A company that leases inventory robots to grocery and general-goods chains needs a shelf-scanning mobile robot. Staff now walk the aisles looking for empty places and wrong price labels, too slowly to act the same day. The robot leaves its dock, drives along one side of an aisle among shoppers, photographs the shelf over its whole height and returns to charge. Store staff must be able to push a dead robot aside and change its battery; other repairs fall to a travelling technician with hand tools.

We build machines in small series. Two fitters assemble each robot, and tooling must pay for itself within two years' output.

| Need | Target or limit |
|---|---|
| Volume | 200 a year |
| Parts and assembly | €16,000 each |
| Shelf to be pictured | 100 to 2,100 mm high, from 0.6 to 1.0 m away |
| Speed | 0.2 to 0.4 m/s scanning; at least 1 m/s travelling |
| Size | at most 650 wide, 700 long, 2,200 mm high |
| Turn on the spot | within a 900 mm circle |
| Mass | at most 100 kg |
| Energy | 25.6 V nominal; 3 h at 450 W mean |
| Floor | ramps of 1 in 12, sills of 5 mm |
| Stop from full speed | within 0.8 m, response included |
| Detection of people, emergency stop | PL d, ISO 13849-1; people seen all round |
| Standing tilt without falling | 10° any way |
| Surroundings | indoors, 5 to 35 °C |
| Dead robot | pushed by one person |
| Battery change | one person, 15 min |
| Existing dock | meets two level contacts on the robot's rear midline, 78 and 98 mm above the floor; 29.2 V, 20 A |

## Design

## What the aisle asks for

I estimate 96 kg, of which about 2 kg are cables, and calculate loads with that. Only 4 kg are left for growth.

- Ramp: (1/12 + 0.02 rolling) × 96 × 9.81 = 97 N.
- Sill: a 75 mm caster needs 0.58 of its load as push to climb 5 mm. Two front casters at about 135 N each need 156 N.
- Energy: 3 h × 450 W = 1,350 Wh. Lead-acid at about 35 Wh/kg would weigh 39 kg or more. A lithium iron phosphate pack of 25.6 V × 60 Ah = 1,536 Wh weighs 16 kg.

## Seeing two metres of shelf from 0.6 m

| Option | Result |
|---|---|
| One fixed camera at mid-height | Sees the lowest label about 59° off square; shelf edges hide goods |
| One camera on a lift | A 0.4 m frame passes in 1.3 s at 0.3 m/s. Five heights in that time need 1.6 m of lift, so about 1.2 m/s on average, with stops |
| Fixed column of cameras | No moving parts; more cameras to buy |

I take the column. Fourteen cameras stand 110 mm apart, from 375 to 1,805 mm, tilted 8° down and up by turns. A fifteenth looks level from the cap at 1,962 mm. At 0.6 m the lowest must see 275 mm below itself: atan(275/600) − 8° = 17° below its axis. The lens therefore needs at least 34° of vertical field. Two lamp columns flank the cameras, toed out 10° against glare.

The column is an 80 × 80 aluminium profile, bolted to a foot and clamped again at the body's shelf. The clamp cuts the free length from 1,552 to 1,154 mm. With a stiff shelf, a push at the top sways it about half as far: 1,154² × (1,154/3 + 398/4) against 1,552³/3.

## Turning in its own width

| Drive | Result |
|---|---|
| Driven wheels 200 mm behind the middle, casters in front | Front corners sweep a circle of about 1.1 m; fails 900 mm |
| Omnidirectional wheels | Three or four drives to buy, and rollers that shake the cameras |
| Two wheels at mid-length, four casters | Corners sweep R386, a 772 mm circle |

With six rigid wheels, a small dip would leave the drive wheels spinning. So the casters are rigid and keep the scanners level, while each drive wheel hangs on a sprung arm with 10 mm of travel up and down.

The spring gives 1.8 N/mm × 47.5 mm = 86 N at 215 mm from the pivot. At the wheel, 120 mm from the pivot, that is 153 N. The drive's own weight brings it to about 200 N. The pivot lies ahead of the axle, so driving forward adds 75/120 = 0.625 of the drive force to the wheel's load. Braking forward takes the same share away.

## Torque at each wheel

The motor gives 105 W at 3,000 rpm, or 0.33 Nm. Through 20:1, less losses, that is 6 Nm steady; the peak is 15 Nm.

| Case | Needed | Available |
|---|---|---|
| Ramp | 97/2 × 0.075 = 3.6 Nm | 6 Nm |
| Sill, drive wheel | 200 N × 27 mm = 5.4 Nm | 15 Nm peak |
| Sill, front casters | 156/2 × 0.075 = 5.9 Nm | 15 Nm peak |
| Speed | 1.0 m/s | 150 rpm × π × 0.15 = 1.18 m/s |

The gearbox carries no wheel load: the 20 mm axle runs in two 6004 bearings in the arm. At 255 N, with the wheel fully up, the inner bearing sees 255 × 19/12 = 404 N and the outer 659 N. A side scrub of 150 N at the tread can add 150 × 75/12 = 940 N, so the outer sees 1.6 kN, about a third of its static rating. With half the robot's weight on the wheel, 471 N, it sees 2.2 kN, still under half. The wheel's key takes 15 Nm / 10 mm / (2.5 × 18 mm²) = 33 MPa.

## Stopping among shoppers

Each motor has a 0.25 Nm spring-applied brake, 5 Nm at the wheel. Two give 133 N, or 1.39 m/s² at 96 kg. From 1.18 m/s that takes 0.50 m, plus 0.12 m for 0.1 s of response.

One safety scanner at the front would be blind behind the body. Two 270° scanners in opposite corners each guard one end and one flank. They look through a 20 mm slot between base and body, 283 mm above the floor. The mast's foot crosses this slot, so its outer edge follows the front scanner's line of sight. Depth sensors watch the floor ahead and astern.

A programmable safety relay takes in the scanners, stop button and encoders. It controls the drive's safe torque off, a contactor and the brakes, and holds the robot to 1.0 m/s: the drive is set to that speed, and the relay trips above 1.03 m/s. Whether the drive keeps within these 3% down a ramp is to be tested. Computers and sensors stay powered through a stop.

## Frame, covers and the tooling limit

The base is a folded steel tray and an aluminium deck, held 142 mm apart by six posts. Two steel outriggers, 640 × 30 × 10 mm, hang on posts across its underside, 15 mm above the floor; their ends are feet outside the skirt's flanks. The battery lies between tray and deck, low and left of centre to balance the mast. Three folded walls on the body floor carry the smaller electronics, two fans and the shelf.

For the large covers I compare tooling over 400 robots. At a planning figure of €60,000, an injection mould adds €150 to each robot. A forming tool at €4,000 adds €10. Eight cover shapes are therefore thermoformed, with draft and rounded edges, and blocks glued behind for screws or ball studs. Of the covers, only the small cap and pod are injection moulded: the cap is too deep for its width to form evenly, and the pod needs moulded screw bosses.

| Pieces | Material | Process |
|---|---|---|
| Chassis | steel S355, 3 mm | laser, fold |
| Deck | aluminium 5052, 6 mm | laser, drill |
| Body frame, trays, duct | aluminium 5052, 2 to 3 mm | laser, fold |
| Battery straps, keeper | steel S235, 3 mm | laser, fold |
| Outriggers | steel S235 | saw from flat bar, round the ends, drill |
| Drive arms, mast foot | aluminium 6061 | mill |
| Axles; pivot pins | steel C45; stainless 304 | turn |
| Tyres | TPU | mould onto hubs |
| Spine, lamp rails, clamp | aluminium 6063 | saw from profile, drill |
| Skirt; body and mast covers | ABS 4 mm; PC-ABS 3 mm | thermoform, trim |
| Cap; pod | ABS; PC-ABS | injection mould |
| Bezel, sensor mounts, ties | PA12 | sinter from powder |
| Optical face | acrylic, 3 mm | laser |

The optical face grows faster than the aluminium behind it. Over the 937 mm below its fixed screws, 40 K gives 937 × 4.7×10⁻⁵ × 40 = 1.8 mm, so 2 mm is left under it.

Gearmotors, casters, scanners, cameras, computers, battery and safety relay are bought.

## Cables that move, and cables that must be undone

Motor leads hang in loops at the arms. Twelve cables pass from base to body through one 44 mm sleeve. Camera leads run down beside the cameras, and lamp power passes from board to board up each column. The stop button's and display's leads have enough slack to be unplugged with the hood raised.

## Building and servicing

1. Build each drive on the bench and bolt it under the chassis, with the casters.
2. Add posts, outriggers, battery tray and base electrics, then the deck with its scanners.
3. Build the mast lying down and stand it on its dowels.
4. Add the body frame, the skirt and the mast's covers, then the shelf, and tighten the mast clamp.
5. Fit the body covers and hood, and slide in the battery.

The battery leaves through the rear door: four screws, one plug, two keeper bolts. Each drive comes off downward as a unit, once the front outrigger's two screws are out.

## Check against the brief

Three changes called for below must still be made before release, and the model lacks them: the pressure-sensitive edges, safety-rated low sensing ahead and astern, and a gentler drive stop or more load on the drive wheels.

| Target | Verdict |
|---|---|
| 200 a year | Not shown: the processes suit it, but the two fitters' hours per robot and the tooling payback must be worked out |
| €16,000 | Not costed, which must be done before release; formed covers, standard profiles and a mast without a lift serve it |
| Shelf coverage | To be tested with the chosen lens |
| Speed | Met: 1.0 m/s, where the safety relay holds it for the sake of ramps, of 1.18 m/s possible; scanning speed is within range |
| Size | Met: 640 × 608 × 2,000 mm over outriggers and contacts; at most 650 × 672 mm with pressure-sensitive edges |
| Turning circle | Met: 772 mm; at most 772 + 64 = 836 mm with the edges |
| Mass | Open: 96 kg, ballast included, is an estimate only 4 kg under the limit, and the edges and low sensing come on top; all masses must be added up, then the robot weighed |
| Energy | Met on paper: 1,536/450 = 3.4 h to empty with a new battery. Aged below 88% of its capacity it would miss, so the navigation computer tracks that and calls for a new pack at 90%, when 0.9 × 1,536/450 = 3.07 h are left; this costs packs sooner, and whether the pack's gauge is true to 2% must be checked. At 5 °C a pack gives less; how much must be asked of its maker |
| Ramp and sill | Torque met; grip to be tested, above all in reverse |
| Stop | Met by calculation on a level floor, 0.62 m even from 1.18 m/s. Down a 1 in 12 ramp the brakes alone would need 1.18²/(2 × (1.39 − 0.82)) + 0.12 = 1.34 m from that speed. The safety relay cannot tell a ramp, so it holds the robot to 1.0 m/s everywhere; with 0.02 rolling, or 0.20 m/s², that needs 1.0²/(2 × (0.57 + 0.20)) + 0.10 = 0.75 m, to be tested on a ramp, since without rolling drag it would be 0.98 m; from 1.03 m/s, where the relay trips, it needs 1.03²/(2 × (0.57 + 0.20)) + 0.10 = 0.79 m. This margin hangs on an assumed drag, which must be measured; if it is less, stronger brakes are needed; wet floors to be tested |
| PL d | Relay and drive are rated PL e, but the level of each whole chain, with scanners, encoders, contactor and brakes, must still be calculated to ISO 13849-1, then tested |
| People seen all round | Missed low down beside the robot, until the pressure-sensitive edges are worked out: below 283 mm, people and objects are seen only ahead and astern, and there by depth sensors that aren't safety-rated and don't reach the safety relay, so PL d is missed there too until rated sensing is added; to be tested at 283 mm height |
| Tilt 10° | About 15° estimated; to be tested |
| 5 to 35 °C | To be tested |
| Pushing | One handle lifts both brakes; effort to be tested |
| Battery change | To be timed |
| Dock | Met: contacts at 78 and 98 mm; charge fuse (30 A), diode and plug (50 A each) carry its 20 A |

Braking forward needs tyre friction of 67/(200 − 42) = 0.42, the price of trailing arms. The drive's own stop, set to 1.5 m/s², needs 102/(200 − 64) = 0.75 down a 1 in 12 ramp, more than the tyres can be counted on to grip. A gentler setting or more load on the drive wheels has to be found, for wet floors as well. The tall mast on a narrow base is the main weakness. On its casters alone, a side push of roughly 75 to 85 N at 1.5 m could take the robot over toward the mast, and about 35 N unloads the far casters. A wider track would help but would take aisle width. A shopper can push that hard, so the outriggers' feet catch the robot. Casters can touch the floor as far in as 155 mm from the middle, so a ramp that starts alongside rises (320 − 155)/12 = 14 mm under the feet, and 15 mm clears it. Whatever lies higher on the floor no longer passes beneath; whether the depth sensors see it in time is to be tested. In steel, the outriggers are also 3 kg of ballast close to the floor; more would use up the stop down a ramp, which takes 0.80 m at 100 kg. A push rocks the robot by about 7° before two feet stand. Its weight then acts some 0.23 m inside them, so they hold about 96 × 9.81 × 0.23/1.5 = 144 N at that height, but a sudden push of roughly 100 N could still carry it over; whether this is enough for a person leaning on the mast has to be settled, then tested. There is no bumper, so a low object beside the robot, or a shoe next to an outrigger, can be touched unseen. Pressure-sensitive edges along the skirt's flanks and corners must stop the drives through the safety relay; they take up the 64 mm of width still free, above the feet. How fast the robot may turn for its brakes to stop it within the edges' give, and how the edges pass the pod, has to be worked out.

design.py (build123d, millimetres) builds the pieces and their assembly, and ends with product, the parts list, where each made piece names the folder of its shop programs. Its other words: bodies: what moves as one, the first standing still; joins: how the copies of a body hold; joints: a tree, each at 0 in the pose drawn; stops: copies that meet at the end of a range; couples: gears, screws, belts and cables; rolls: how it runs on the floor; springs: their two ends; cables: drawn only; order: each copy with the way it comes from, and how far; show: about six seconds of the product at work; along: threaded on before the wire is fixed; yearly: how many are made in a year; spec: the ratings, loads, sizes and flows of such a product; drives: what moves each axis; unit: two parts of one bought reducer or screw. Part 1 of 5:

FILE: design.py
"""Shelf-scanning robot: a sprung two-wheel base on four casters, a body with the computers, and a fixed camera mast."""

from functools import cache
from math import asin, cos, degrees, radians, sin, tan

from build123d import *


def grid(dx, dy, x=0, y=0):
    """The four corners of a hole pattern."""
    return [(x + i * dx / 2, y + j * dy / 2) for i in (-1, 1) for j in (-1, 1)]


# Skin. The front is -y; the mast stands at +x and faces the shelf.
FLANK = 3  # the sides widen toward mid-length by this angle, the draft of the cover halves
SEAM = 1
WALL = 3
SKIRT_WALL = 4
SKIRT_HALF_W = 288
SKIRT_HALF_L = 300
SKIRT_R = 50
SKIRT_BOTTOM, SKIRT_TOP = 45, 273
TUCK_R, TUCK_Z = 28, 66
ROLL_R, ROLL_Z = 16, 262
HATCH_W, HATCH_TOP, HATCH_R, HATCH_TUCK = 416, 204, 20, 43
HATCH_SCREWS = [(x, z) for x in (-193, 193) for z in (91, 178)]
SLOT_H = 20
STRIP_Z, STRIP_H = 296, 20
BODY_Z, MAST_SIDE_Z = STRIP_Z + STRIP_H + SEAM / 2, STRIP_Z + SEAM / 2
BODY_HALF_W, BODY_HALF_L, BODY_R = 285, 296, 45
BODY_LEAN = 4.5
BODY_TOP, HOOD_Z, HOOD_TOP = 689, 692, 1020
HOOD_HALF_W, HOOD_HALF_L = 255, 266
HOOD_SIDE_LEAN, HOOD_LEAN, HOOD_EDGE_R, HOOD_BLEND_R = 8.5, 11, 38, 500
PANEL_W, PANEL_H, PANEL_R, PANEL_Z = 212, 142, 25, 843
RECESS_W, RECESS_TOP_W, RECESS_H = 260, 212, 17
VISOR_W, VISOR_Z, VISOR_OUT, VISOR_SLOPE = 235, 652, 17, 29
PORT_X, PORT_Z, PORT_H, PORT_W, PORT_TAPER = 14, 631, 27, 42, 9
MAST_HALF_L = 115
MAST_BACK, MAST_TAPER = 130, 0.6
MAST_FACE, FACE_HALF_W, FACE_TOP, FACE_R = 297, 88, 1845, 30
MAST_SEAM, MAST_TOP, MAST_EDGE_R, MAST_CORNER_R = 900, 1871, 16, 22
MAST_LOW_BACK = 198
LEDGE_X, LEDGE_W, LEDGE_Z, LEDGE_OUT = 214, 146, 1469, 16
EYE_X, EYE_ZS, EYE_W, EYE_LOW, EYE_HIGH = 256, (1454, 1496), 36, 12, 19
SIGNAL_X, BEEPER_Z, BEEPER_D, BEACON_Z, BEACON_W, BEACON_H = 249, 1596, 20.4, 1533, 26, 44
CAP_BACK, CAP_FACE, CAP_TOP, CAP_R = 184, 267, 2000, 6
CAP_HALF_L = 45
CAP_CAMERA_Z, CAP_RANGER_Z = 1962, 1898
CAP_PORT_D, CAP_HOODS = 28, {"Camera hood": (CAP_CAMERA_Z, 56, 10), "Ranger hood": (CAP_RANGER_Z, 40, 6)}
POD_BACK = 276
VENT_L, VENT_W, VENT_PITCH = 110, 7, 16
FAN_XS, FAN_Z = (-100, 30), 560
MAST_VENT = (210, 1690)
STOP_Z, RELEASE_X, PANEL_HOLE = 900, 80, 22.4  # 22 mm holes of IEC 60947-5-1
ISOLATOR_X, ISOLATOR_Z, ISOLATOR_WELL = 205, 170, 50  # the brakes' handle lies in a like well on the left
DOOR_W, DOOR_ZS, DOOR_R, DOOR_BAR_X, DOOR_SCREW_ZS = 336, (124, 256), 8, 158, (140, 240)  # the battery and the fuses come out here
TONGUE_W, TONGUE_T, TONGUE_L, SKIRT_TONGUE_ZS, COVER_TONGUE_ZS = 30, 4, 80, (110, 200), (390, 480)
TIES, TIE_W, TIE_H, TIE_SEAT, TIE_SCREW_Y = {"Lower tie": 1130, "Middle tie": 1440, "Upper tie": 1760}, 50, 40, 6, 16
HOOD_SCREW_X, HOOD_SCREW_Z = 130, 712
CHARGER_W, CHARGER_H, CHARGER_Z = 130, 42, 88
CUTTER_R, RIDGE_R = 3, 6
CAP_DRAFT, POD_DRAFT, FACE_DRAFT = 1.1, 1, 1.1

WHEEL_X, WHEEL_D, WHEEL_W, RIM_D, RIM_BORE = 235, 150, 40, 130, 116
AXLE_Z = WHEEL_D / 2
TRAVEL = 10
RATIO, VOLTS, RAIL_VOLTS = 20, 25.6, 24
ARM_X, ARM_L, ARM_TAIL, ARM_T, ARM_BOSS_D, ARM_BOSS_L, ARM_EYE_D, ARM_TIP_H = 170, 120, 95, 28, 68, 54, 28, 16
PIN_D, BUSH_D, BUSH_L, BUSH_FLANGE = 12, 14, 12, 1
CLEVIS_W, CLEVIS_L, CLEVIS_GAP, CLEVIS_WEB, CLEVIS_PITCH, CLEVIS_THREAD = 50, 32, 30.4, 24, 28, 15.5
CLEVIS_DOWELS, CLEVIS_DOWEL_D, CLEVIS_DOWEL_L, CLEVIS_DOWEL_SUNK = [(-19, -10), (19, 10)], 5, 12, 8
CLEVIS_PILOT, CLEVIS_PRESS, CLEVIS_SLIP, CLEVIS_LEAD_IN = 4.8, 4.98, 5.05, 0.3
CLIP_D, CLIP_T, PIN_END = 9, 1.1, 3.5  # DIN 6799
SPRING_D, SPRING_WIRE, SPRING_COILS, SPRING_FREE, SPRING_CUP, SPRING_SUNK = 20, 2.5, 40, 234, 20.6, 2.5
ROD_D, ROD_HOLE, ROD_BOTTOM, BUFFER_D, BUFFER_T, PAD_T = 12, 15.5, 44, 24, 4, 3
PILOT_D, PILOT_L, GEARBOX_PCD, SHAFT_D, SHAFT_END, SHAFT_KEY, SHAFT_KEYWAY = 40, 3, 52, 14, 21, 5, 2.3
GEARBOX_L, MOTOR_L, BRAKE_L, ENCODER_L = 62, 58, 28, 15
BRAKE_D, LEVER_L, LEVER_T, LEVER_STOP, PULL_STROKE, PULL_L, SHEATH_SEAT = 56, 82, 4, 38, 14, 50, -40
BEARING_BORE, BEARING_D, BEARING_W, BEARING_Z = 20, 42, 12, 28  # 6004
RING_BORE, RING_T, BEARING_FLOAT = 30, 2.5, 0.1  # DIN 988
COUPLING_D, COUPLING_Z, CAP_T, SEAL_D, SEAL_W, SLEEVE_D = 26, 4, 6, 35, 7, 25
WEB_Z, WEB_T, HUB_HOLE_D, HUB_HOLE_PCD, WASHER_T = 61, 19, 25, 78, 5
KEY_W, KEY_L, KEY_SEAT, KEYWAY = 6, 18, 3.5, 2.8  # DIN 6885
AXLE_END, AXLE_THREAD = 101, 12
CASTERS = [(-192, -214), (192, -214), (-180, 215), (180, 215)]
CASTER_D, CASTER_W, CASTER_TRAIL, CASTER_H, CASTER_PLATE, CASTER_PITCH, CASTER_T = 75, 25, 25, 102, 60, 45, 2.5

# Chassis
CHASSIS_Z, CHASSIS_T = 122, 3
CHASSIS_TOP = CHASSIS_Z + CHASSIS_T
CHASSIS_HALF_W, CHASSIS_HALF_L, APRON_W, APRON_Z, SILL_L, SILL_Z = 273, 290, 450, 60, 330, 162
ARCH_W, ARCH_L = 46, 136
DECK_T, DECK_INSET = 6, 12.5
DECK_Z = SKIRT_TOP - DECK_T
POSTS, POST_D = [(-240, -105), (-240, 105), (240, -105), (240, 105), (140, -258), (140, 258)], 20
OUTRIGGER_L, OUTRIGGER_W, OUTRIGGER_T, OUTRIGGER_Z, OUTRIGGER_POSTS = 640, 30, 10, 15, grid(490, 256)  # a ramp that starts alongside rises 14 under their ends
BAR_W, BAR_LAP, BAR_ZS, BAR_FIX_ZS, DOOR_BAR_TOP = 20, 15, (68, 190), (77, 105), 261
BATTERY_AT, BATTERY_W, BATTERY_L, BATTERY_H = (-40, 30), 210, 420, 125
BATTERY_SOCKET_AT, BATTERY_GRIP_W, BATTERY_GRIP_OUT = (75, 95), 100, 30
TRAY_T, TRAY_LIP, STRAP_T, STRAP_W, STRAP_FOOT, STRAP_YS = 2, 28, 3, 30, 26, (-80, 30)
STRAP_HOLE_X, STRAP_PLAY, STRAP_CLIP_X = BATTERY_W / 2 + 19, 2, 85
KEEPER_W, KEEPER_FOOT, KEEPER_H, KEEPER_BOLTS, FOAM_T, FOAM_FITTED = 120, 32, 32, [(-40, 20), (40, 20)], 6, 4
WELL_W, WELL_L, WELL_RIB, DECK_WINDOW = 150, 160, 40, (-160, 95, -130, 150)
POWER_AT, POWER_W, POWER_L, BOARD_T, BOARD_R, BOARD_EDGE, STANDOFF_L = (-40, -235), 160, 80, 1.6, 2, 5, 12
DRIVE_AT, DRIVE_HOLES = (133, 0), grid(56, 128)
RELAY_AT, RELAY_HOLES = (118, -194), grid(56, 92)
CONTACTOR_AT, RESISTOR_AT, FUSE_AT, EARS = (120, -115), (125, -81), (105, 195), [(-32, 0), (32, 0)]
CONVERTER_AT, DIODE_AT, CHARGE_FUSE_AT = (112, 97), (110, 166), (105, 226)
ISOLATOR_Y, STAND_W, STAND_T, STAND_FOOT, STAND_HOLES = 274, 50, 3, 30, [(-16, -18), (16, -18)]
MOTOR_WAYS, PULL_WAY, WAY_D = [(-165, 160), (110, 135)], (-162, -LEVER_L), 24
TRUNK_AT, TRUNK_D, GROMMET_WALL = (150, 128), 44, 3
CHARGER_T, CHARGER_SCREW_X, CONTACT_L, CONTACT_W, CONTACT_T, CONTACT_SUNK, CONTACT_PITCH, CONTACT_SCREW_X = 12, 56, 90, 12, 8, 5, 20, 25
BOSS_W, BOSS_H, BOSS_T, STUD_D, STUD_HEAD, STUD_L, STUD_PLAY, LUG_T, LUG_L = 70, 38, 5, 8, 11, 17, 0.3, 1, 19
LIDAR_X, LIDAR_Y, LIDAR_Z, LIDAR_W, LIDAR_D, LIDAR_PITCH, COLLAR_D = 206, 226, 221, 60, 50, 36, 56
LIDAR_SPOTS, LIDAR_TURNS = [(LIDAR_X, -LIDAR_Y), (-LIDAR_X, LIDAR_Y)], (45, -135)  # in opposite corners, so that each guards one end and one flank
LIDAR_SOCKETS_AT, PLUG_HOLE = [(12, 21), (-12, 21)], 18
CRADLE_W, CRADLE_T, CRADLE_FOOT, CRADLE_HOLES = 60, 3, 17, [(-15, 48), (15, 48)]
# Angled plugs: thread, its pitch and length, the coupling nut across and long, the body across, and the leg that the cable leaves by
LIDAR_PLUG, BATTERY_PLUG, PLUG_GAP = (12, 1, 9, 15, 13, 14, 32), (36, 1.5, 10, 44, 15, 30, 34), 2  # M12: IEC 61076-2-101
BLOCK_L, BLOCK_W, BLOCK_H, BLOCK_SCREW, BLOCK_FLANK_Y, BLOCK_CLEAR = 30, 24, 22, 20, 170, 7
SKIRT_BLOCK_X, COVER_BLOCK_X, HOOD_BLOCK_X = 188, 142, 180

NECK_X, NECK_Y, NECK_L, NECK_T, NECK_PITCH = -198, -170, 320, 15, 260
SPACERS, SPACER_D = [(179, -155), (179, 155)], 14
PLATE_T, BEND_R = 3, 4
FLOOR_Z = SKIRT_TOP + SLOT_H
SHELF_Z = HOOD_Z - SEAM - PLATE_T
FRAME_T, FRAME_L, FAN_WALL_L, FRAME_FLANGE, FRAME_HOLE, FRAME_PITCH = 2, 310, 270, 26, 16, 220
FRAME_H = SHELF_Z - STRIP_Z
FRAME_LEFT, FRAME_RIGHT, FRAME_Y, FRAME_REAR, FRAME_X = -150, 90, 10, 200, -35
RACK_X, RACK_W, RACK_L, DAMPER_D, DAMPER_H, DAMPER_PITCH = -28, 216, 272, 20, 15, (170, 244)
VISION_X, VISION_SIZE, NAVIGATION_X, NAVIGATION_SIZE = 20, (110, 210, 230), -95, (60, 180, 170)
SWITCH_AT, RADIO_AT, DISK_AT, LAMP_SUPPLY_AT, SMALL_HOLES = (-75, 130), (35, 130), (115, 130), (-70, 130), [(0, -30), (0, 30)]
TRIGGER_AT, TRIGGER_W, TRIGGER_L = (70, 190), 130, 90
FAN_W, FAN_T, FAN_PITCH, FAN_HOLE, FILTER_T, SHELF_FAN_AT = 120, 25, 105, 114, 4, (-20, 0)
DUCT_T, DUCT_GAP, DUCT_WAY_Z = 2, 2.5, 48
RIBBON_T, RIM_STOP_LEG, RIM_STOP_T, RIM_STOP_X, RIM_STOP_YS, RIM_STOP_HOLES = 3, 40, 4, 100, (40, 140), [(24, -12), (24, 12)]
STIFFENER_L, STIFFENER_W, STIFFENER_H, STIFFENER_T = 300, 60, 20, 2
ANTENNAS, SHELF_WAYS = [(-200, -100), (-200, 60)], [(-95, -120), (20, 128)]
SPEAKER_Y, INSERT_DEPTH, INSERT_HOLES = -200, 30, [(-90, -222), (90, -222)]
DISPLAY_W, DISPLAY_H, DISPLAY_T, DISPLAY_HOLES = 226, 152, 7, grid(244, 120)
TAB_W, GROMMET_D, GROMMET_LIP = 32, 11, 3
SENSOR_PITCH, SENSOR_T, SNOUT_W, SNOUT_H, MOUNT_T, NOSE_H = 38, 6, 28, 7, 10, 4.5
SENSOR_DIP, SENSOR_FLARE, PORT_TIP, EYE_TIP = 45, 30, (3, 1.5), (1, 1)

# Mast
SPINE_X, SPINE_W, SPINE_WALL, SPINE_SCREW, SPINE_TOP = 192, 80, 2, 30, 1845
T_SLOT, T_LIP, T_ROOM, T_DEPTH = 8.2, 3, 14, 9
FOOT_BACK, FOOT_FRONT_W, FOOT_L, FOOT_SLANT = 70, 106, 160, 9
FOOT_BOLTS, DOWELS = [(x, y) for x in (-57, -15, 27) for y in (-65, 65)], [(-57, 0), (35, 0)]
FOOT_R, FOOT_SINK, FOOT_SINK_D, DOWEL_PRESS, DOWEL_SLIP = 8, 9, 15, 5.98, 6.1
CLAMP_LEG, CLAMP_T, CLAMP_L, CLAMP_BOLTS, CLAMP_ZS, CLAMP_SLOT = 60, 8, 100, [(-24, -32), (-24, 32)], (24, 46), 13
ROW_Z, ROW_PITCH, PAIRS = 1090, 110, 7
PAIR_ZS = [(k - PAIRS // 2) * 2 * ROW_PITCH for k in range(PAIRS)]
RAIL_L, RAIL_T, RAIL_BACK, RAIL_FRONT, RAIL_OUTER, RAIL_LIP, FIN_BACK, FIN_YS = 1510, 2, 182, 293, 73, 4, 255, (50, 65)
RAIL_SCREW_ZS, MAST_BLOCK_ZS = (-660, -220, 220, 660), (-690, -290, 0, 290, 690)
FACE_SCREW_Y, FACE_SCREW_ZS, FACE_FIXED_Z, FACE_SLOT, SHOULDER_D, SHOULDER_L = 81, (-715, -430, -145, 145, 430, 715), 145, 7, 4, 3.2
FACE_GAP = 2  # under the optical face, which grows 1.8 toward the body floor when it is 40 K warmer
PEG_PRESS, PEG_SLIP, PEG_OFF, BRACKET_PEG = 2.98, 3.2, 15, 65
SEAT_AT, SEAT_T, TOE = (277, 57), 5, 10
LAMP_W, LAMP_L, LAMP_SCREW, LENS_D, LAMP_Y, LAMP_HOLE, LAMP_PAD_T = 24, 170, 34, 20, 59.5, 22, 0.3
BRACKET_LEG, BRACKET_T, BRACKET_L, BRACKET_SCREW = 40, 4, 150, 22
CAMERA_X, CAMERA_W, CAMERA_REACH, CAMERA_SCREW, CAMERA_TILT, CAMERA_HOLE = 256, 29, 33, 8, 8, 20
SOCKET_AT, SOCKET_D, SOCKET_L, COAX_PLUG_D, COAX_PLUG_L, CLIP_ABOVE = (4, -6), 6, 8, 10, 30, 88  # FAKRA, ISO 20860
PANE_W, PANE_T = 27, 2
CAP_BOTTOM, CAP_CAMERA_X, CAP_RANGER_X, CAP_SCREWS = 1856, 228, 256, grid(20, 60, -14, 1935)
RANGER_T, RAIL_WAY_X, RAIL_WAY_D, RAIL_WAY_ZS = 12, 245, 18, (428, 456, 484)
POD_Z, POD_PLATE_T, POD_FACE_ZS, POD_SCREWS, POD_FIXINGS, POD_RANGER_Z = 162, 5, (66, 270), grid(160, 166, 0, 164), [(-25, 148), (25, 148)], 215

# Plugs on the boards, in each board's own frame
XT60_PITCH = 7.2
POWER_INLET, POWER_OUTLETS = (-64, 0), {name: (60 - 24 * k, 20) for k, name in enumerate(("drives", "vision", "navigation", "lamps", "sensors"))}
TRIGGER_PLUGS = {**{name: (-45 + 15 * k, -35) for k, name in enumerate(("front lamps", "front rim", "rear lamps", "rear rim", "pod lamps"))}, "supply": (42, -33),
                 **{name: (-48 + 16 * k, 35) for k, name in enumerate(("beacon", "beeper", "trigger", "serial", "shelf fan", "left fan", "right fan"))}}


LOW = (Align.CENTER, Align.CENTER, Align.MIN)
HIGH = (Align.CENTER, Align.CENTER, Align.MAX)
CLEAR = {3: 3.4, 4: 4.5, 5: 5.5, 6: 6.6, 8: 9}
SINK = {3: 6.8, 4: 9, 5: 11.3, 6: 13.5}  # ISO 10642
CLINCH_HOLE = {3: 4.2, 4: 5.4, 5: 6.4, 6: 8.7}
PITCH = {3: 0.5, 4: 0.7, 5: 0.8, 6: 1, 8: 1.25, 12: 1.75, 20: 1.5, 22: 1.5}


def slope(angle):
    return tan(radians(angle))


def span(x0, x1, y0, y1, z0, z1, mode=Mode.ADD):
    """A block between two corners."""
    with Locations((min(x0, x1), min(y0, y1), min(z0, z1))):
        return Box(abs(x1 - x0), abs(y1 - y0), abs(z1 - z0), align=Align.MIN, mode=mode)


def window(x0, x1, y0, y1, radius=0, mode=Mode.ADD):
    """A rectangle between two corners."""
    with Locations(((x0 + x1) / 2, (y0 + y1) / 2)):
        if radius:
            return RectangleRounded(abs(x1 - x0), abs(y1 - y0), radius, mode=mode)
        return Rectangle(abs(x1 - x0), abs(y1 - y0), mode=mode)


def circles(points, d, mode=Mode.SUBTRACT):
    with Locations(*points):
        return Circle(d / 2, mode=mode)


def slots(points, length, width, rotation=0):
    with Locations(*points):
        return SlotOverall(length, width, rotation=rotation, mode=Mode.SUBTRACT)


def end_plane(y):
    """Across the robot at y: sketch x and y are x and z, and the normal points forward."""
    return Plane.XZ.offset(-y)


def shifted(points, at):
    return [(x + at[0], y + at[1]) for x, y in points]


def ring(count, d, first=0):
    return [(d / 2 * cos(radians(first + k * 360 / count)), d / 2 * sin(radians(first + k * 360 / count))) for k in range(count)]


def aim(point, normal, x=None):
    """A place whose z points along normal."""
    return Plane(point, x or ((0, 1, 0) if abs(normal[0]) > 0.9 else (1, 0, 0)), normal).location


def shelfward(points, x):
    return [aim((x, y, z), (1, 0, 0)) for y, z in points]


def round_bar(d, z0, z1, mode=Mode.ADD):
    with Locations((0, 0, min(z0, z1))):
        return Cylinder(d / 2, abs(z1 - z0), align=LOW, mode=mode)


def turned(*points):
    """The solid that a profile of (diameter, z) sweeps about z."""
    with BuildPart() as solid:
        with BuildSketch(Plane.XZ):
            Polygon(*[(d / 2, z) for d, z in points], align=None)
        revolve(axis=Axis.Z)
    return solid.part


def drill_point(d):
    return d / 2 / slope(59)


def drill(places, d, depth):
    """Holes into the faces at these places, each ending in the drill's point."""
    bit = turned((0, 0), (d, 0), (d, -depth), (0, -depth - drill_point(d)))
    with Locations(*places):
        add(bit, mode=Mode.SUBTRACT)


def tap_drill(d):
    return round(d - PITCH[d] + 0.01, 1)


def tap(places, d, depth):
    drill(places, tap_drill(d), depth + 3 * PITCH[d])
    with Locations(*places):
        round_bar(d, -depth, 0, Mode.SUBTRACT)


def pierce(places, d, depth):
    with Locations(*places):
        round_bar(d, -depth, 0, Mode.SUBTRACT)


def countersink(places, d, depth):
    bit = turned((0, 0), (SINK[d], 0), (CLEAR[d], (CLEAR[d] - SINK[d]) / 2), (CLEAR[d], -depth), (0, -depth))
    with Locations(*places):
        add(bit, mode=Mode.SUBTRACT)


def fold(edge, out, up, width, leg, t, r, angle=90):
    """A bend and its leg on a sheet. edge: the middle of the bend's start on its inner face; out: the way off the sheet; up: the way it bends."""
    with BuildPart() as flange:
        with BuildSketch(Plane(edge, out, Vector(out).cross(Vector(up)))):
            with Locations((0, r)):
                Circle(r + t)
                Circle(r, mode=Mode.SUBTRACT)
                Polygon((0, 0), *[(4 * (r + t) * sin(radians(a)), -4 * (r + t) * cos(radians(a))) for a in (0, angle / 2, angle)], align=None, mode=Mode.INTERSECT)
            if leg:
                with Locations(Location((0, r), angle)):
                    window(0, leg, -r - t, -r)
        extrude(amount=width / 2, both=True)
    return flange.part


def knee(width, foot, height, t):
    """A sheet bent once: its foot lies on z = 0 and runs toward +y, its upright's outer face is on y = 0."""
    with BuildPart() as bracket:
        span(-width / 2, width / 2, 2 * t, foot, 0, t)
        add(fold((0, 2 * t, t), (0, -1, 0), (0, 0, 1), width, height - 2 * t, t, t))
    return bracket.part


def hat(inside, height, foot, width, t):
    """A hat section across x, its feet on z = 0, its crown's underside at height."""
    half = inside / 2
    with BuildPart() as section:
        span(t - half, half - t, -width / 2, width / 2, height, height + t)
        for way in (-1, 1):
            add(fold((way * (half - t), 0, height), (way, 0, 0), (0, 0, -1), width, height - 3 * t, t, t))
            add(fold((way * (half + t), 0, 2 * t), (0, 0, -1), (way, 0, 0), width, foot - t, t, t))
    return section.part


# ---------------------------------------------------------------- skin


def plan(half_w, half_l, radius, blend=0):
    """The robot's outline from above: flat ends, flanks that widen toward the middle, round corners."""
    corner = half_w - half_l * slope(FLANK)
    with BuildSketch() as outline:
        Polygon((corner, -half_l), (half_w, 0), (corner, half_l), (-corner, half_l), (-half_w, 0), (-corner, -half_l), align=None)
        fillet([v for v in outline.vertices() if abs(v.Y) > 1], radius)
        if blend:
            fillet([v for v in outline.vertices() if abs(v.Y) < 1], blend)
    return outline.sketch


def body_plan(z, inset=0):
    inset += (z - BODY_Z) * slope(BODY_LEAN)
    return BODY_HALF_W - inset, BODY_HALF_L - inset


def hood_plan(z, inset=0):
    return (HOOD_HALF_W - (z - HOOD_Z) * slope(HOOD_SIDE_LEAN) - inset / cos(radians(HOOD_SIDE_LEAN)),
            HOOD_HALF_L - (z - HOOD_Z) * slope(HOOD_LEAN) - inset / cos(radians(HOOD_LEAN)))


def wall_plane(side, half_l, z, lean, x=0):
    """On the front (side -1) or rear wall: sketch y runs up the wall, and the normal points out."""
    return Plane((x, side * half_l, z), (-side, 0, 0), (0, side * cos(radians(lean)), sin(radians(lean))))


def hood_wall(side, z, x=0):
    return wall_plane(side, hood_plan(z)[1], z, HOOD_LEAN, x)


def port_wall():
    return wall_plane(-1, body_plan(PORT_Z)[1], PORT_Z, BODY_LEAN, PORT_X)


def mast_back(z):
    return MAST_BACK + (z - MAST_SEAM) * slope(MAST_TAPER)


def back_wall(y, z):
    """On the mast's back, which is drafted both ways from its seam."""
    draft = slope(FLANK) if y > 0 else -slope(FLANK)
    return aim((mast_back(z) - (MAST_HALF_L - abs(y)) * slope(FLANK), y, z), (-1, draft, slope(MAST_TAPER)), (draft, 1, 0))


def tie_screws(side):
    return [back_wall(side * TIE_SCREW_Y, z) for z in TIES.values()]


@cache
def skirt_skin(inset):
    with BuildPart() as skin:
        outline = Plane.XY.offset(TUCK_Z - TUCK_R + inset) * plan(SKIRT_HALF_W - inset, SKIRT_HALF_L - inset, SKIRT_R - inset)
        extrude(outline, ROLL_Z + ROLL_R - TUCK_Z + TUCK_R - 2 * inset, dir=(0, 0, 1))
        fillet(skin.edges().group_by(Axis.Z)[0], TUCK_R - inset)
        fillet(skin.edges().group_by(Axis.Z)[-1], ROLL_R - inset)
    return skin.part


def ridge(width, apex, pitch, inset, size):
    """A swelling across a front wall, its rounded crest at apex and its upper face pitched back from upright."""
    with BuildPart() as swelling:
        with BuildSketch(Plane.YZ.offset(apex[0])), Locations(Location(apex[1:], -pitch)):
            window(inset, size, inset, size)
        extrude(amount=width, both=True)
        with BuildSketch(Plane.XY.offset(apex[2])), Locations(apex[:2]):
            Trapezoid(width - 2 * inset + 4 * size * slope(FLANK), 2 * size, 90 - FLANK, rotation=180, align=(Align.CENTER, Align.MAX))
        extrude(amount=2 * size, both=True, mode=Mode.INTERSECT)
        fillet(swelling.edges(), RIDGE_R - inset)
    return swelling.part


@cache
def body_skin(inset, visor=False):
    with BuildPart() as skin:
        loft([Plane.XY.offset(z) * plan(*body_plan(z, inset), BODY_R - inset) for z in (BODY_Z - 25, BODY_TOP + 25)])
        if visor:
            add(ridge(VISOR_W, (0, -body_plan(VISOR_Z)[1] - VISOR_OUT, VISOR_Z), VISOR_SLOPE, inset, 70))
    return skin.part


@cache
def hood_skin(inset):
    with BuildPart() as skin:
        loft([Plane.XY.offset(z) * plan(*hood_plan(z, inset), BODY_R - inset, HOOD_BLEND_R) for z in (HOOD_Z - 15, HOOD_TOP - inset)])
        fillet(skin.edges().group_by(Axis.Z)[-1], HOOD_EDGE_R - inset)
    return skin.part


@cache
def mast_skin(inset, bottom, ledge=False):
    """The front half of the mast from bottom up. Its back and top are drafted toward the seam like the flanks, its face less."""
    sides = (Plane((MAST_BACK, -MAST_HALF_L, MAST_SEAM), z_dir=(-1, -slope(FLANK), slope(MAST_TAPER))), Plane((0, -MAST_HALF_L, MAST_TOP), z_dir=(0, -slope(FLANK), 1)),
             Plane((MAST_FACE, -FACE_HALF_W - WALL, 0), z_dir=(1, -slope(FACE_DRAFT), 0)))
    with BuildPart() as skin:
        span(0, 400, inset - MAST_HALF_L, 15, bottom, CAP_TOP)
        for side in sides:
            split(bisect_by=side.offset(-inset), keep=Keep.BOTTOM)
        fillet(skin.edges().group_by(Axis.Y)[1], MAST_CORNER_R - inset)
        fillet(skin.edges().group_by(Axis.Y)[0], MAST_EDGE_R - inset)
        if ledge:
            add(ridge(LEDGE_W, (LEDGE_X, -MAST_HALF_L - LEDGE_OUT, LEDGE_Z), 45, inset, 40))
    return skin.part


def hatch_outline(gap):
    with BuildSketch() as outline:
        window(-HATCH_W / 2 - gap, HATCH_W / 2 + gap, 0, HATCH_TOP + gap, HATCH_R + gap)
    return outline.sketch


def door_outline(gap):
    with BuildSketch() as outline:
        window(-DOOR_W / 2 - gap, DOOR_W / 2 + gap, DOOR_ZS[0] - gap, DOOR_ZS[1] + gap, DOOR_R + gap)
    return outline.sketch


def vent_slots(places, count):
    with BuildSketch() as vent:
        with Locations(*places), GridLocations(0, VENT_PITCH, 1, count):
            SlotOverall(VENT_L, VENT_W)
    return vent.sketch


def port_outline(gap=0):
    with BuildSketch() as outline:
        Trapezoid(PORT_W + 2 * gap, PORT_H + 2 * gap, 90 - PORT_TAPER, rotation=180)
        fillet(outline.vertices(), CUTTER_R + 1 + gap)
    return outline.sketch


def recess_outline(gap=0):
    """The notch above the seam; its sides run on below the hood's edge."""
    run = (RECESS_W - RECESS_TOP_W) / 2
    with BuildSketch() as outline:
        Polygon((-RECESS_W / 2 - run - gap, -RECESS_H), (RECESS_W / 2 + run + gap, -RECESS_H), (RECESS_TOP_W / 2 + gap, RECESS_H + gap), (-RECESS_TOP_W / 2 - gap, RECESS_H + gap), align=None)
        fillet(outline.vertices().group_by(Axis.Y)[-1], 12)
    return outline.sketch


def eye_outline(gap=0, way=1):
    """The window of a mast sensor: low over the emitter, high over the receiver."""
    with BuildSketch() as outline:
        RectangleRounded(EYE_W + 2 * gap, EYE_LOW + 2 * gap, CUTTER_R + 1 + gap)
        with Locations((way * (EYE_W - EYE_HIGH) / 2, 0)):
            Circle(EYE_HIGH / 2 + gap)
    return outline.sketch


def skirt_cuts(side):
    """What is routed from the front (side -1) or rear skirt, seen along y."""
    with BuildSketch() as cuts:
        if side < 0:
            add(hatch_outline(SEAM))
        else:
            with Locations((0, CHARGER_Z)):
                RectangleRounded(CHARGER_W + 2 * SEAM, CHARGER_H + 2 * SEAM, 6 + SEAM)
            circles([(-ISOLATOR_X, ISOLATOR_Z), (ISOLATOR_X, ISOLATOR_Z)], ISOLATOR_WELL, Mode.ADD)
            add(door_outline(SEAM))
    return cuts.sketch


def rearward(points, y):
    return [aim((x, y, z), (0, 1, 0)) for x, z in points]


DOOR_BAR_XS, HEM_Z = (-DOOR_BAR_X, DOOR_BAR_X), HATCH_SCREWS[0][1]
DOOR_SCREWS, HEM_SCREWS = [(x, z) for x in DOOR_BAR_XS for z in DOOR_SCREW_ZS], [(x, HEM_Z) for x in DOOR_BAR_XS]


def skirt_half(side):
    with BuildPart() as skirt:
        add(skirt_skin(0))
        add(skirt_skin(SKIRT_WALL), mode=Mode.SUBTRACT)
        span(-400, 400, side * SEAM / 2, side * 400, SKIRT_BOTTOM, SKIRT_TOP, Mode.INTERSECT)
        span(0, 400, 0, side * (MAST_HALF_L + SEAM), 0, 400, Mode.SUBTRACT)
        extrude(end_plane(side * 270) * skirt_cuts(side), 40, dir=(0, side, 0), mode=Mode.SUBTRACT)
        if side > 0:
            pierce(rearward(HEM_SCREWS, SKIRT_HALF_L), CLEAR[5], SKIRT_WALL)
    return skirt.part


def make_front_skirt():
    return skirt_half(-1)


def make_rear_skirt():
    return skirt_half(1)


def make_hatch():
    with BuildPart() as hatch:
        span(-HATCH_W / 2, HATCH_W / 2, -SKIRT_HALF_L, SKIRT_WALL - SKIRT_HALF_L, TUCK_Z, HATCH_TOP)
        add(fold((0, SKIRT_WALL - SKIRT_HALF_L, TUCK_Z), (0, 0, -1), (0, 1, 0), HATCH_W, 2.5, SKIRT_WALL, TUCK_R - SKIRT_WALL, HATCH_TUCK))
        fillet(hatch.edges().filter_by(Axis.Y).group_by(Axis.Z)[-1], HATCH_R)
        with BuildSketch(end_plane(0)):
            circles(HATCH_SCREWS, CLEAR[5], Mode.ADD)
        extrude(amount=400, mode=Mode.SUBTRACT)
    return hatch.part


def make_door():
    with BuildPart() as door:
        with BuildSketch(end_plane(SKIRT_HALF_L)):
            add(door_outline(0))
            circles(DOOR_SCREWS, CLEAR[5])
        extrude(amount=SKIRT_WALL)
    return door.part


TONGUE_SECTION = [(TONGUE_W / 2 * slope(FLANK), -TONGUE_W / 2), (TONGUE_T, -TONGUE_W / 2), (TONGUE_T, TONGUE_W / 2), (TONGUE_W / 2 * slope(2 * FLANK), TONGUE_W / 2), (0, 0)]


def make_seam_tongue():
    """Glued behind one half at the left seam, it laps behind the other; each half has one, so that they keep each other flush."""
    with BuildPart() as tongue:
        with BuildSketch():
            Polygon(*TONGUE_SECTION, align=None)
        extrude(amount=TONGUE_L / 2, both=True)
    return tongue.part


def rim_band(inset, thickness):
    """A band along the front half of the body's rim, from the left seam round to the mast, with square ends."""
    half_w, half_l = body_plan(BODY_Z)
    with BuildSketch() as band:
        add(plan(half_w - inset / cos(radians(FLANK)), half_l - inset, BODY_R - inset))
        inset += thickness
        add(plan(half_w - inset / cos(radians(FLANK)), half_l - inset, BODY_R - inset), mode=Mode.SUBTRACT)
        for way, y in ((-1, SEAM), (1, MAST_HALF_L + 2 * SEAM)):
            with Locations(Location((way * (half_w - y * slope(FLANK)), -y), -way * FLANK)):
                window(-30, 30, 0, 2 * y, mode=Mode.SUBTRACT)
        window(-400, 400, 0, 400, mode=Mode.SUBTRACT)
    return band.sketch


def make_light_strip():
    with BuildPart() as strip:
        extrude(rim_band(0, WALL), STRIP_H / 2, both=True)
    return strip.part


def body_cuts(side):
    """What is routed from the front (side -1) or rear cover, seen along y."""
    return Pos(PORT_X, PORT_Z) * port_outline() if side < 0 else vent_slots([(x, FAN_Z) for x in FAN_XS], 7)


def body_half(side):
    with BuildPart() as cover:
        add(body_skin(0, side < 0))
        add(body_skin(WALL, side < 0), mode=Mode.SUBTRACT)
        span(-400, 400, side * SEAM / 2, side * 400, BODY_Z, BODY_TOP, Mode.INTERSECT)
        span(0, 400, 0, side * (MAST_HALF_L + SEAM), 0, 800, Mode.SUBTRACT)
        extrude(end_plane(side * 250) * body_cuts(side), 60, dir=(0, side, 0), mode=Mode.SUBTRACT)
    return cover.part


def make_front_cover():
    return body_half(-1)


def make_rear_cover():
    return body_half(1)


def hood_notch():
    """Where the mast passes the hood, seen from above."""
    half = MAST_HALF_L + SEAM
    back = mast_back(HOOD_TOP) - MAST_HALF_L * slope(FLANK) - 2 * SEAM
    with BuildSketch() as notch:
        Polygon((back, 0), (back + half * slope(FLANK), -half), (400, -half), (400, half), (back + half * slope(FLANK), half), align=None)
        fillet(notch.vertices().group_by(Axis.X)[1], MAST_EDGE_R)
        fillet(notch.vertices().sort_by(Axis.X)[0], 60)
    return notch.sketch


def make_hood():
    with BuildPart() as hood:
        add(hood_skin(0))
        add(hood_skin(WALL), mode=Mode.SUBTRACT)
        span(-400, 400, -400, 400, HOOD_Z, 1100, Mode.INTERSECT)
        extrude(hood_notch(), 1100, dir=(0, 0, 1), mode=Mode.SUBTRACT)
        with BuildSketch(hood_wall(-1, PANEL_Z)):
            RectangleRounded(PANEL_W, PANEL_H, PANEL_R)
        with BuildSketch(hood_wall(-1, HOOD_Z)):
            add(recess_outline())
        with BuildSketch(hood_wall(1, STOP_Z)):
            circles([(0, 0), (RELEASE_X, 0)], PANEL_HOLE, Mode.ADD)
        with BuildSketch(hood_wall(1, HOOD_SCREW_Z)):
            circles([(-HOOD_SCREW_X, 0), (HOOD_SCREW_X, 0)], CLEAR[5], Mode.ADD)
        extrude(amount=8, both=True, mode=Mode.SUBTRACT)
    return hood.part


def face_outline(gap, bottom=STRIP_Z):
    """The optical face, seen from the shelf: sketch x and y are y and z."""
    with BuildSketch() as outline:
        window(-FACE_HALF_W - gap, FACE_HALF_W + gap, bottom, FACE_TOP + gap)
        fillet(outline.vertices().group_by(Axis.Y)[-1], FACE_R + gap)
    return outline.sketch


def cap_outline(gap):
    with BuildSketch() as outline:
        window(CAP_BACK - gap, CAP_FACE + gap, -CAP_HALF_L - gap, CAP_HALF_L + gap, CAP_R + gap)
    return outline.sketch


def mast_cuts(side):
    """What is routed from the upper mast cover, seen along y."""
    with BuildSketch() as cuts:
        with Locations(*[(EYE_X, z) for z in EYE_ZS]):
            add(eye_outline(way=-side))
        if side < 0:
            circles([(SIGNAL_X, BEEPER_Z)], BEEPER_D, Mode.ADD)
            with Locations((SIGNAL_X, BEACON_Z)):
                SlotOverall(BEACON_H - 4, BEACON_W - 4, rotation=90)
        else:
            add(vent_slots([MAST_VENT], 5))
    return cuts.sketch


def upper_mast_half(side):
    with BuildPart() as cover:
        add(mast_skin(0, MAST_SEAM - 40, True))
        add(mast_skin(WALL, MAST_SEAM - 40, True), mode=Mode.SUBTRACT)
        span(0, MAST_FACE, -SEAM / 2, -200, MAST_SEAM + SEAM, CAP_TOP, Mode.INTERSECT)
        extrude(Plane.YZ.offset(MAST_FACE - 15) * face_outline(0), 30, dir=(1, 0, 0), mode=Mode.SUBTRACT)
        extrude(Plane.XY.offset(FACE_TOP) * cap_outline(SEAM), 60, dir=(0, 0, 1), mode=Mode.SUBTRACT)
        extrude(end_plane(-100) * mast_cuts(side), 40, dir=(0, -1, 0), mode=Mode.SUBTRACT)
        countersink(tie_screws(-1), 4, WALL + 1)
        if side > 0:
            mirror(about=Plane.XZ, mode=Mode.REPLACE)
    return cover.part


def make_mast_front():
    return upper_mast_half(-1)


def make_mast_rear():
    return upper_mast_half(1)


def make_mast_side():
    """The mast's cover below its seam: only the edge that stands out of the body."""
    with BuildPart() as cover:
        add(mast_skin(0, STRIP_Z - 40))
        add(mast_skin(WALL, STRIP_Z - 40), mode=Mode.SUBTRACT)
        span(MAST_LOW_BACK, 400, -FACE_HALF_W, -200, MAST_SIDE_Z, MAST_SEAM - SEAM, Mode.INTERSECT)
    return cover.part


# ---------------------------------------------------------------- running gear; z runs out along the axle from the gearbox's face, x forward

ARM_MID, PIVOT_Y, SPRING_Y = ARM_X + ARM_T / 2, -ARM_L, ARM_TAIL
TYRE_Z = WHEEL_X - ARM_X - WHEEL_W / 2
GEARBOX_HOLES = ring(4, GEARBOX_PCD, 45)
HUB_HOLES = ring(6, HUB_HOLE_PCD)
SEAT_END, RING_Z = WEB_Z + KEY_L, BEARING_Z - RING_T
SPRING_Z = AXLE_Z + ARM_TIP_H / 2 - SPRING_SUNK


def arm_outline():
    with BuildSketch() as outline:
        lean = asin((ARM_BOSS_D - ARM_EYE_D) / 2 / ARM_L)
        tangents = [(x + d / 2 * sin(lean), d / 2 * cos(lean)) for x, d in ((0, ARM_BOSS_D), (ARM_L, ARM_EYE_D))]
        Polygon(*[(x, -y) for x, y in tangents], *tangents[::-1], align=None)
        Circle(ARM_BOSS_D / 2)
        circles([(ARM_L, 0)], ARM_EYE_D, Mode.ADD)
        window(-ARM_TAIL - ARM_T / 2, 0, -ARM_TIP_H / 2, ARM_TIP_H / 2, 2)
        fillet([v for v in outline.vertices() if -ARM_BOSS_D < v.X < -ARM_BOSS_D / 4 and abs(v.Y) > 1], 15)
    return outline.sketch


def make_drive_arm():
    """One piece serves left and right, so its tip has a cup for the spring on both faces."""
    with BuildPart() as arm:
        extrude(arm_outline(), ARM_T, dir=(0, 0, 1))
        round_bar(ARM_BOSS_D, 0, ARM_BOSS_L)
        add(turned((0, 0), (PILOT_D + 1, 0), (PILOT_D, 0.5), (PILOT_D, RING_Z), (BEARING_D, RING_Z),
                   (BEARING_D, ARM_BOSS_L - 0.5), (BEARING_D + 1, ARM_BOSS_L), (0, ARM_BOSS_L)), mode=Mode.SUBTRACT)
        pierce([(x, y, ARM_BOSS_L) for x, y in GEARBOX_HOLES], CLEAR[5], ARM_BOSS_L)
        pierce([(ARM_L, 0, ARM_T)], BUSH_D, ARM_T)
        chamfer([e for e in arm.edges().filter_by(GeomType.CIRCLE) if abs(e.radius - BUSH_D / 2) < 0.01], 0.4)
        with Locations(*[aim((-ARM_TAIL, way * ARM_TIP_H / 2, ARM_T / 2), (0, way, 0)) for way in (-1, 1)]):
            CounterBoreHole(ROD_HOLE / 2, SPRING_CUP / 2, SPRING_SUNK, ARM_TIP_H)
    return arm.part


CLEVIS_H = CHASSIS_Z - AXLE_Z


def make_clevis():
    """The origin is on the pin, which lies along x. Two dowels in the chassis aim it, and with it the wheel, within 0.1 degree."""
    seats = [(x, y, CLEVIS_H) for x, y in CLEVIS_DOWELS]
    with BuildPart() as clevis:
        span(-CLEVIS_W / 2, CLEVIS_W / 2, -CLEVIS_L / 2, CLEVIS_L / 2, -CLEVIS_L / 2, CLEVIS_H)
        span(-CLEVIS_GAP / 2, CLEVIS_GAP / 2, -CLEVIS_L, CLEVIS_L, -CLEVIS_L, CLEVIS_H - CLEVIS_WEB, Mode.SUBTRACT)
        pierce([aim((CLEVIS_W / 2, 0, 0), (1, 0, 0))], PIN_D, CLEVIS_W)
        tap([(x, 0, CLEVIS_H) for x in (-CLEVIS_PITCH / 2, CLEVIS_PITCH / 2)], 8, CLEVIS_THREAD)
        drill(seats, CLEVIS_PILOT, CLEVIS_DOWEL_SUNK + 2)
        pierce(seats, CLEVIS_PRESS, CLEVIS_DOWEL_SUNK)
        chamfer([e for e in clevis.edges().group_by(Axis.Z)[-1].filter_by(GeomType.CIRCLE) if abs(e.radius - CLEVIS_PRESS / 2) < 0.01], CLEVIS_LEAD_IN)
    return clevis.part


PIN_FIT, CLIP_Z = PIN_D - 0.05, CLEVIS_W / 2 + 0.15


def make_pivot_pin():
    end = CLIP_Z + PIN_END
    half = [(PIN_FIT, CLIP_Z), (CLIP_D, CLIP_Z), (CLIP_D, CLIP_Z + CLIP_T + 0.05), (PIN_FIT, CLIP_Z + CLIP_T + 0.05), (PIN_FIT, end - 0.6), (PIN_FIT - 1.2, end), (0, end)]
    return turned(*[(d, -z) for d, z in half[::-1]], *half)


AXLE_SEAT, RELIEF_D, RELIEF_W, RUNOUT_D = BEARING_BORE + 0.01, 9.4, 3, 19
BORE_END = SHAFT_END + RELIEF_W
AXLE_PROFILE = [(COUPLING_D - 1, COUPLING_Z), (COUPLING_D, COUPLING_Z + 0.5), (COUPLING_D, BEARING_Z), (AXLE_SEAT, BEARING_Z), (AXLE_SEAT, BEARING_Z + 2 * BEARING_W - 0.5),
                (BEARING_BORE - 0.03, BEARING_Z + 2 * BEARING_W), (BEARING_BORE - 0.03, SEAT_END - 0.5), (BEARING_BORE - 1, SEAT_END),
                (AXLE_THREAD, SEAT_END), (AXLE_THREAD, AXLE_END - 1), (AXLE_THREAD - 2, AXLE_END)]


def make_axle():
    """The keyway in its bore runs out into a groove."""
    with BuildPart() as axle:
        add(turned((0, COUPLING_Z), *AXLE_PROFILE, (0, AXLE_END)))
        with BuildSketch(Plane.XZ):
            window(RELIEF_D / 2, AXLE_THREAD / 2, SEAT_END, SEAT_END + RELIEF_W)
        revolve(axis=Axis.Z, mode=Mode.SUBTRACT)
        drill([aim((0, 0, COUPLING_Z), (0, 0, -1))], SHAFT_D, BORE_END - COUPLING_Z)
        add(turned((0, COUPLING_Z), (SHAFT_D + 1, COUPLING_Z), (0, COUPLING_Z + (SHAFT_D + 1) / 2)), mode=Mode.SUBTRACT)
        round_bar(RUNOUT_D, SHAFT_END, BORE_END, Mode.SUBTRACT)
        span(0, SHAFT_D / 2 + SHAFT_KEYWAY, -SHAFT_KEY / 2, SHAFT_KEY / 2, 0, SHAFT_END, Mode.SUBTRACT)
        with BuildSketch(Plane.YZ.offset(BEARING_BORE / 2 - KEY_SEAT)), Locations((0, WEB_Z + KEY_L / 2)):
            SlotCenterToCenter(KEY_L, KEY_W, rotation=90)
        extrude(amount=KEY_W, mode=Mode.SUBTRACT)
    return axle.part


SLEEVE_L = WEB_Z - BEARING_Z - 2 * BEARING_W


def make_sleeve():
    with BuildPart() as sleeve:
        round_bar(SLEEVE_D, 0, SLEEVE_L)
        chamfer(sleeve.edges().filter_by(GeomType.CIRCLE), 0.5)
        round_bar(BEARING_BORE, 0, SLEEVE_L, Mode.SUBTRACT)
    return sleeve.part


SPIGOT_D, SPIGOT_L, SEAL_LAND = BEARING_D - 0.05, ARM_BOSS_L - BEARING_Z - 2 * BEARING_W - BEARING_FLOAT, 31


def make_bearing_cap():
    with BuildPart() as cap:
        add(turned((SEAL_LAND, -SPIGOT_L), (SPIGOT_D - 0.8, -SPIGOT_L), (SPIGOT_D, 0.4 - SPIGOT_L), (SPIGOT_D, 0), (ARM_BOSS_D, 0), (ARM_BOSS_D, CAP_T - 0.5), (ARM_BOSS_D - 1, CAP_T),
                   (SEAL_D + 1, CAP_T), (SEAL_D, CAP_T - 0.5), (SEAL_D, CAP_T - SEAL_W), (SEAL_LAND, CAP_T - SEAL_W)))
        countersink([(x, y, CAP_T) for x, y in GEARBOX_HOLES], 5, CAP_T)
    return cap.part


def make_wheel_hub():
    outer, web = TYRE_Z + WHEEL_W, WEB_Z + WEB_T
    with BuildPart() as hub:
        add(turned((RIM_BORE, TYRE_Z), (RIM_D, TYRE_Z), (RIM_D, outer), (RIM_BORE, outer), (RIM_BORE, web), (BEARING_BORE, web), (BEARING_BORE, WEB_Z + 0.5), (BEARING_BORE + 1, WEB_Z), (RIM_BORE, WEB_Z)))
        span(0, BEARING_BORE / 2 + KEYWAY, -KEY_W / 2, KEY_W / 2, WEB_Z, web, Mode.SUBTRACT)
        pierce([(x, y, web) for x, y in HUB_HOLES], HUB_HOLE_D, WEB_T)
    return hub.part


def make_tyre():
    with BuildPart() as tyre:
        with BuildSketch(Plane.XZ) as section:
            window(RIM_D / 2, WHEEL_D / 2, TYRE_Z, TYRE_Z + WHEEL_W)
            fillet(section.vertices().group_by(Axis.X)[-1], 6)
        revolve(axis=Axis.Z)
    return tyre.part


def make_spring():
    with BuildPart() as spring:
        round_bar(SPRING_D, 0, DECK_Z - SPRING_Z)
        round_bar(SPRING_D - 2 * SPRING_WIRE, 0, DECK_Z - SPRING_Z, Mode.SUBTRACT)
    return spring.part


def pillar(d, length, thread):
    """A bar that is tapped at both ends."""
    with BuildPart() as bar:
        round_bar(d, 0, length)
        chamfer(bar.edges().filter_by(GeomType.CIRCLE), 0.5)
        tap([aim((0, 0, 0), (0, 0, -1)), (0, 0, length)], thread, 2.5 * thread)
    return bar.part


def make_guide_rod():
    return pillar(ROD_D, DECK_Z - ROD_BOTTOM, 6)


def make_post():
    return pillar(POST_D, DECK_Z - CHASSIS_TOP, 8)


def make_outrigger_post():
    return pillar(POST_D, CHASSIS_Z - OUTRIGGER_Z - OUTRIGGER_T, 6)


def make_outrigger():
    """Its ends are feet that catch the robot when it is pushed over; its weight is ballast."""
    with BuildPart() as bar:
        with BuildSketch():
            RectangleRounded(OUTRIGGER_L, OUTRIGGER_W, 10)
        extrude(amount=OUTRIGGER_T)
        for end in (0, -1):
            chamfer(bar.edges().group_by(Axis.Z)[end], 1)
        countersink([aim((x, 0, 0), (0, 0, -1)) for x, y in OUTRIGGER_POSTS[::2]], 6, OUTRIGGER_T)
    return bar.part


def make_caster_pad():
    with BuildPart() as pad:
        Box(CASTER_PLATE, CASTER_PLATE, CHASSIS_Z - CASTER_H, align=HIGH)
        pierce(grid(CASTER_PITCH, CASTER_PITCH), CLEAR[6], CHASSIS_Z - CASTER_H)
    return pad.part

# ---------------------------------------------------------------- chassis

CASTER_HOLES = [hole for at in CASTERS for hole in grid(CASTER_PITCH, CASTER_PITCH, *at)]
CLEVISES = [(-ARM_MID, PIVOT_Y), (ARM_MID, PIVOT_Y)]
CLEVIS_HOLES, CLEVIS_DOWEL_HOLES = [[hole for at in CLEVISES for hole in shifted(holes, at)] for holes in ([(-CLEVIS_PITCH / 2, 0), (CLEVIS_PITCH / 2, 0)], CLEVIS_DOWELS)]
RODS = [(-ARM_MID, SPRING_Y), (ARM_MID, SPRING_Y)]
STRAP_HOLES = [(way * STRAP_HOLE_X, y) for y in STRAP_YS for way in (-1, 1)]
POWER_HOLES = grid(POWER_W - 2 * BOARD_EDGE, POWER_L - 2 * BOARD_EDGE) + [(0, way * (POWER_L / 2 - BOARD_EDGE)) for way in (-1, 1)]
KEEPER_Y = BATTERY_L / 2 + FOAM_FITTED
TRAY_HOLES = STRAP_HOLES + shifted(KEEPER_BOLTS, (0, KEEPER_Y))
STANDS = [(ISOLATOR_X, ISOLATOR_Y), (-ISOLATOR_X, ISOLATOR_Y)]
UNIT_HOLES = (shifted(DRIVE_HOLES, DRIVE_AT) + shifted(RELAY_HOLES, RELAY_AT) + [hole for at in STANDS for hole in shifted(STAND_HOLES, at)]
              + [hole for at in (CONTACTOR_AT, RESISTOR_AT, FUSE_AT, CONVERTER_AT, DIODE_AT, CHARGE_FUSE_AT) for hole in shifted(EARS, at)])
BAR_XS = sorted({x for x, z in HATCH_SCREWS})
BAR_FIXINGS, DOOR_BAR_FIXINGS = [[(x, z) for x in xs for z in BAR_FIX_ZS] for xs in (BAR_XS, DOOR_BAR_XS)]
BAR_T = SKIRT_HALF_L - SKIRT_WALL - CHASSIS_HALF_L
CHARGER_SCREWS = [(-CHARGER_SCREW_X, 0), (CHARGER_SCREW_X, 0)]
CONTACT_SCREWS = grid(2 * CONTACT_SCREW_X, CONTACT_PITCH)


def make_chassis():
    t = r = CHASSIS_T
    x, y = CHASSIS_HALF_W - t - r, CHASSIS_HALF_L - t - r
    with BuildPart() as tray:
        with BuildSketch(Plane.XY.offset(CHASSIS_Z)):
            quarter = [(x, SILL_L / 2), (x - 8, y - 34), (APRON_W / 2, y)]
            half = [(a, -b) for a, b in quarter[::-1]] + quarter
            Polygon(*half, *[(-a, -b) for a, b in half], align=None)
            with Locations((-WHEEL_X, 0), (WHEEL_X, 0)):
                RectangleRounded(ARCH_W, ARCH_L, 6, mode=Mode.SUBTRACT)
            with Locations(BATTERY_AT), GridLocations(0, WELL_L + WELL_RIB, 1, 2):
                RectangleRounded(WELL_W, WELL_L, 20, mode=Mode.SUBTRACT)
            circles(RODS, SPRING_D + 8)
            circles(MOTOR_WAYS + [PULL_WAY], WAY_D)
            circles(CASTER_HOLES + OUTRIGGER_POSTS, CLEAR[6])
            circles(POSTS + CLEVIS_HOLES, CLEAR[8])
            circles(CLEVIS_DOWEL_HOLES, CLEVIS_SLIP)
            circles(shifted(TRAY_HOLES, BATTERY_AT), CLINCH_HOLE[5])
            circles(UNIT_HOLES, CLINCH_HOLE[4])
            circles(shifted(POWER_HOLES, POWER_AT), CLINCH_HOLE[3])
        extrude(amount=t)
        for way in (-1, 1):
            add(fold((0, way * y, CHASSIS_Z), (0, way, 0), (0, 0, -1), APRON_W, CHASSIS_Z - r - APRON_Z, t, r))
            add(fold((way * x, 0, CHASSIS_TOP), (way, 0, 0), (0, 0, 1), SILL_L, SILL_Z - CHASSIS_TOP - r, t, r))
        pierce(rearward(BAR_FIXINGS, t - CHASSIS_HALF_L) + rearward(DOOR_BAR_FIXINGS, CHASSIS_HALF_L), CLEAR[5], t)
        pierce(rearward(HATCH_SCREWS[::2], t - CHASSIS_HALF_L) + rearward(HEM_SCREWS, CHASSIS_HALF_L), CLEAR[6], t)
        pierce(rearward(shifted(CHARGER_SCREWS, (0, CHARGER_Z)), CHASSIS_HALF_L), CLINCH_HOLE[5], t)
        with BuildSketch(end_plane(CHASSIS_HALF_L)), Locations((0, CHARGER_Z)):
            RectangleRounded(BOSS_W + 1, BOSS_H + 1, 4.5)
        extrude(amount=t, mode=Mode.SUBTRACT)
        pierce([aim((CHASSIS_HALF_W, a, z), (1, 0, 0)) for a, z in POD_FIXINGS], CLINCH_HOLE[5], t)
    return tray.part


BAR_HOLES, DOOR_BAR_HOLES = sorted({z for x, z in HATCH_SCREWS} | set(BAR_FIX_ZS)), sorted((HEM_Z, *BAR_FIX_ZS, *DOOR_SCREW_ZS))


def tapped_bar(lap, top, holes):
    with BuildPart() as bar:
        span(-BAR_W / 2, BAR_W / 2 + lap, -BAR_T / 2, BAR_T / 2, BAR_ZS[0], top)
        pierce(rearward([(0, z) for z in holes], BAR_T / 2), 5, BAR_T)
    return bar.part


def make_hatch_bar():
    """It laps behind the skirt beside the hatch, and takes a knock on it."""
    return tapped_bar(BAR_LAP, BAR_ZS[1], BAR_HOLES)


def make_door_bar():
    """It carries the door, and the rear skirt below it."""
    return tapped_bar(0, DOOR_BAR_TOP, DOOR_BAR_HOLES)


def make_battery_tray():
    """Open to the rear, where the battery slides in under its straps."""
    t, front = TRAY_T, TRAY_T - BATTERY_L / 2
    with BuildPart() as tray:
        with BuildSketch():
            window(-BATTERY_W / 2, BATTERY_W / 2, front, KEEPER_Y + KEEPER_FOOT)
            with Locations(*[(0, y) for y in STRAP_YS]):
                RectangleRounded(BATTERY_W + 2 * (STRAP_FOOT + STRAP_T + STRAP_PLAY), STRAP_W, 3)
            circles(TRAY_HOLES, CLEAR[5])
        extrude(amount=t)
        add(fold((0, front, t), (0, -1, 0), (0, 0, 1), BATTERY_W, TRAY_LIP - 2 * t, t, t))
    return tray.part


def make_battery_strap():
    with BuildPart() as strap:
        add(hat(BATTERY_W + 2 * STRAP_PLAY, BATTERY_H + STRAP_PLAY, STRAP_FOOT, STRAP_W, STRAP_T))
        pierce([(-STRAP_HOLE_X, 0, STRAP_T), (STRAP_HOLE_X, 0, STRAP_T)], CLEAR[5], STRAP_T)
    return strap.part


def make_battery_keeper():
    """Set in its slots, it presses the battery against the tray's lip through a foam pad."""
    with BuildPart() as keeper:
        add(knee(KEEPER_W, KEEPER_FOOT, KEEPER_H, STRAP_T))
        with BuildSketch(), Locations(*KEEPER_BOLTS):
            SlotOverall(CLEAR[5] + 5, CLEAR[5], rotation=90)
        extrude(amount=STRAP_T, mode=Mode.SUBTRACT)
    return keeper.part
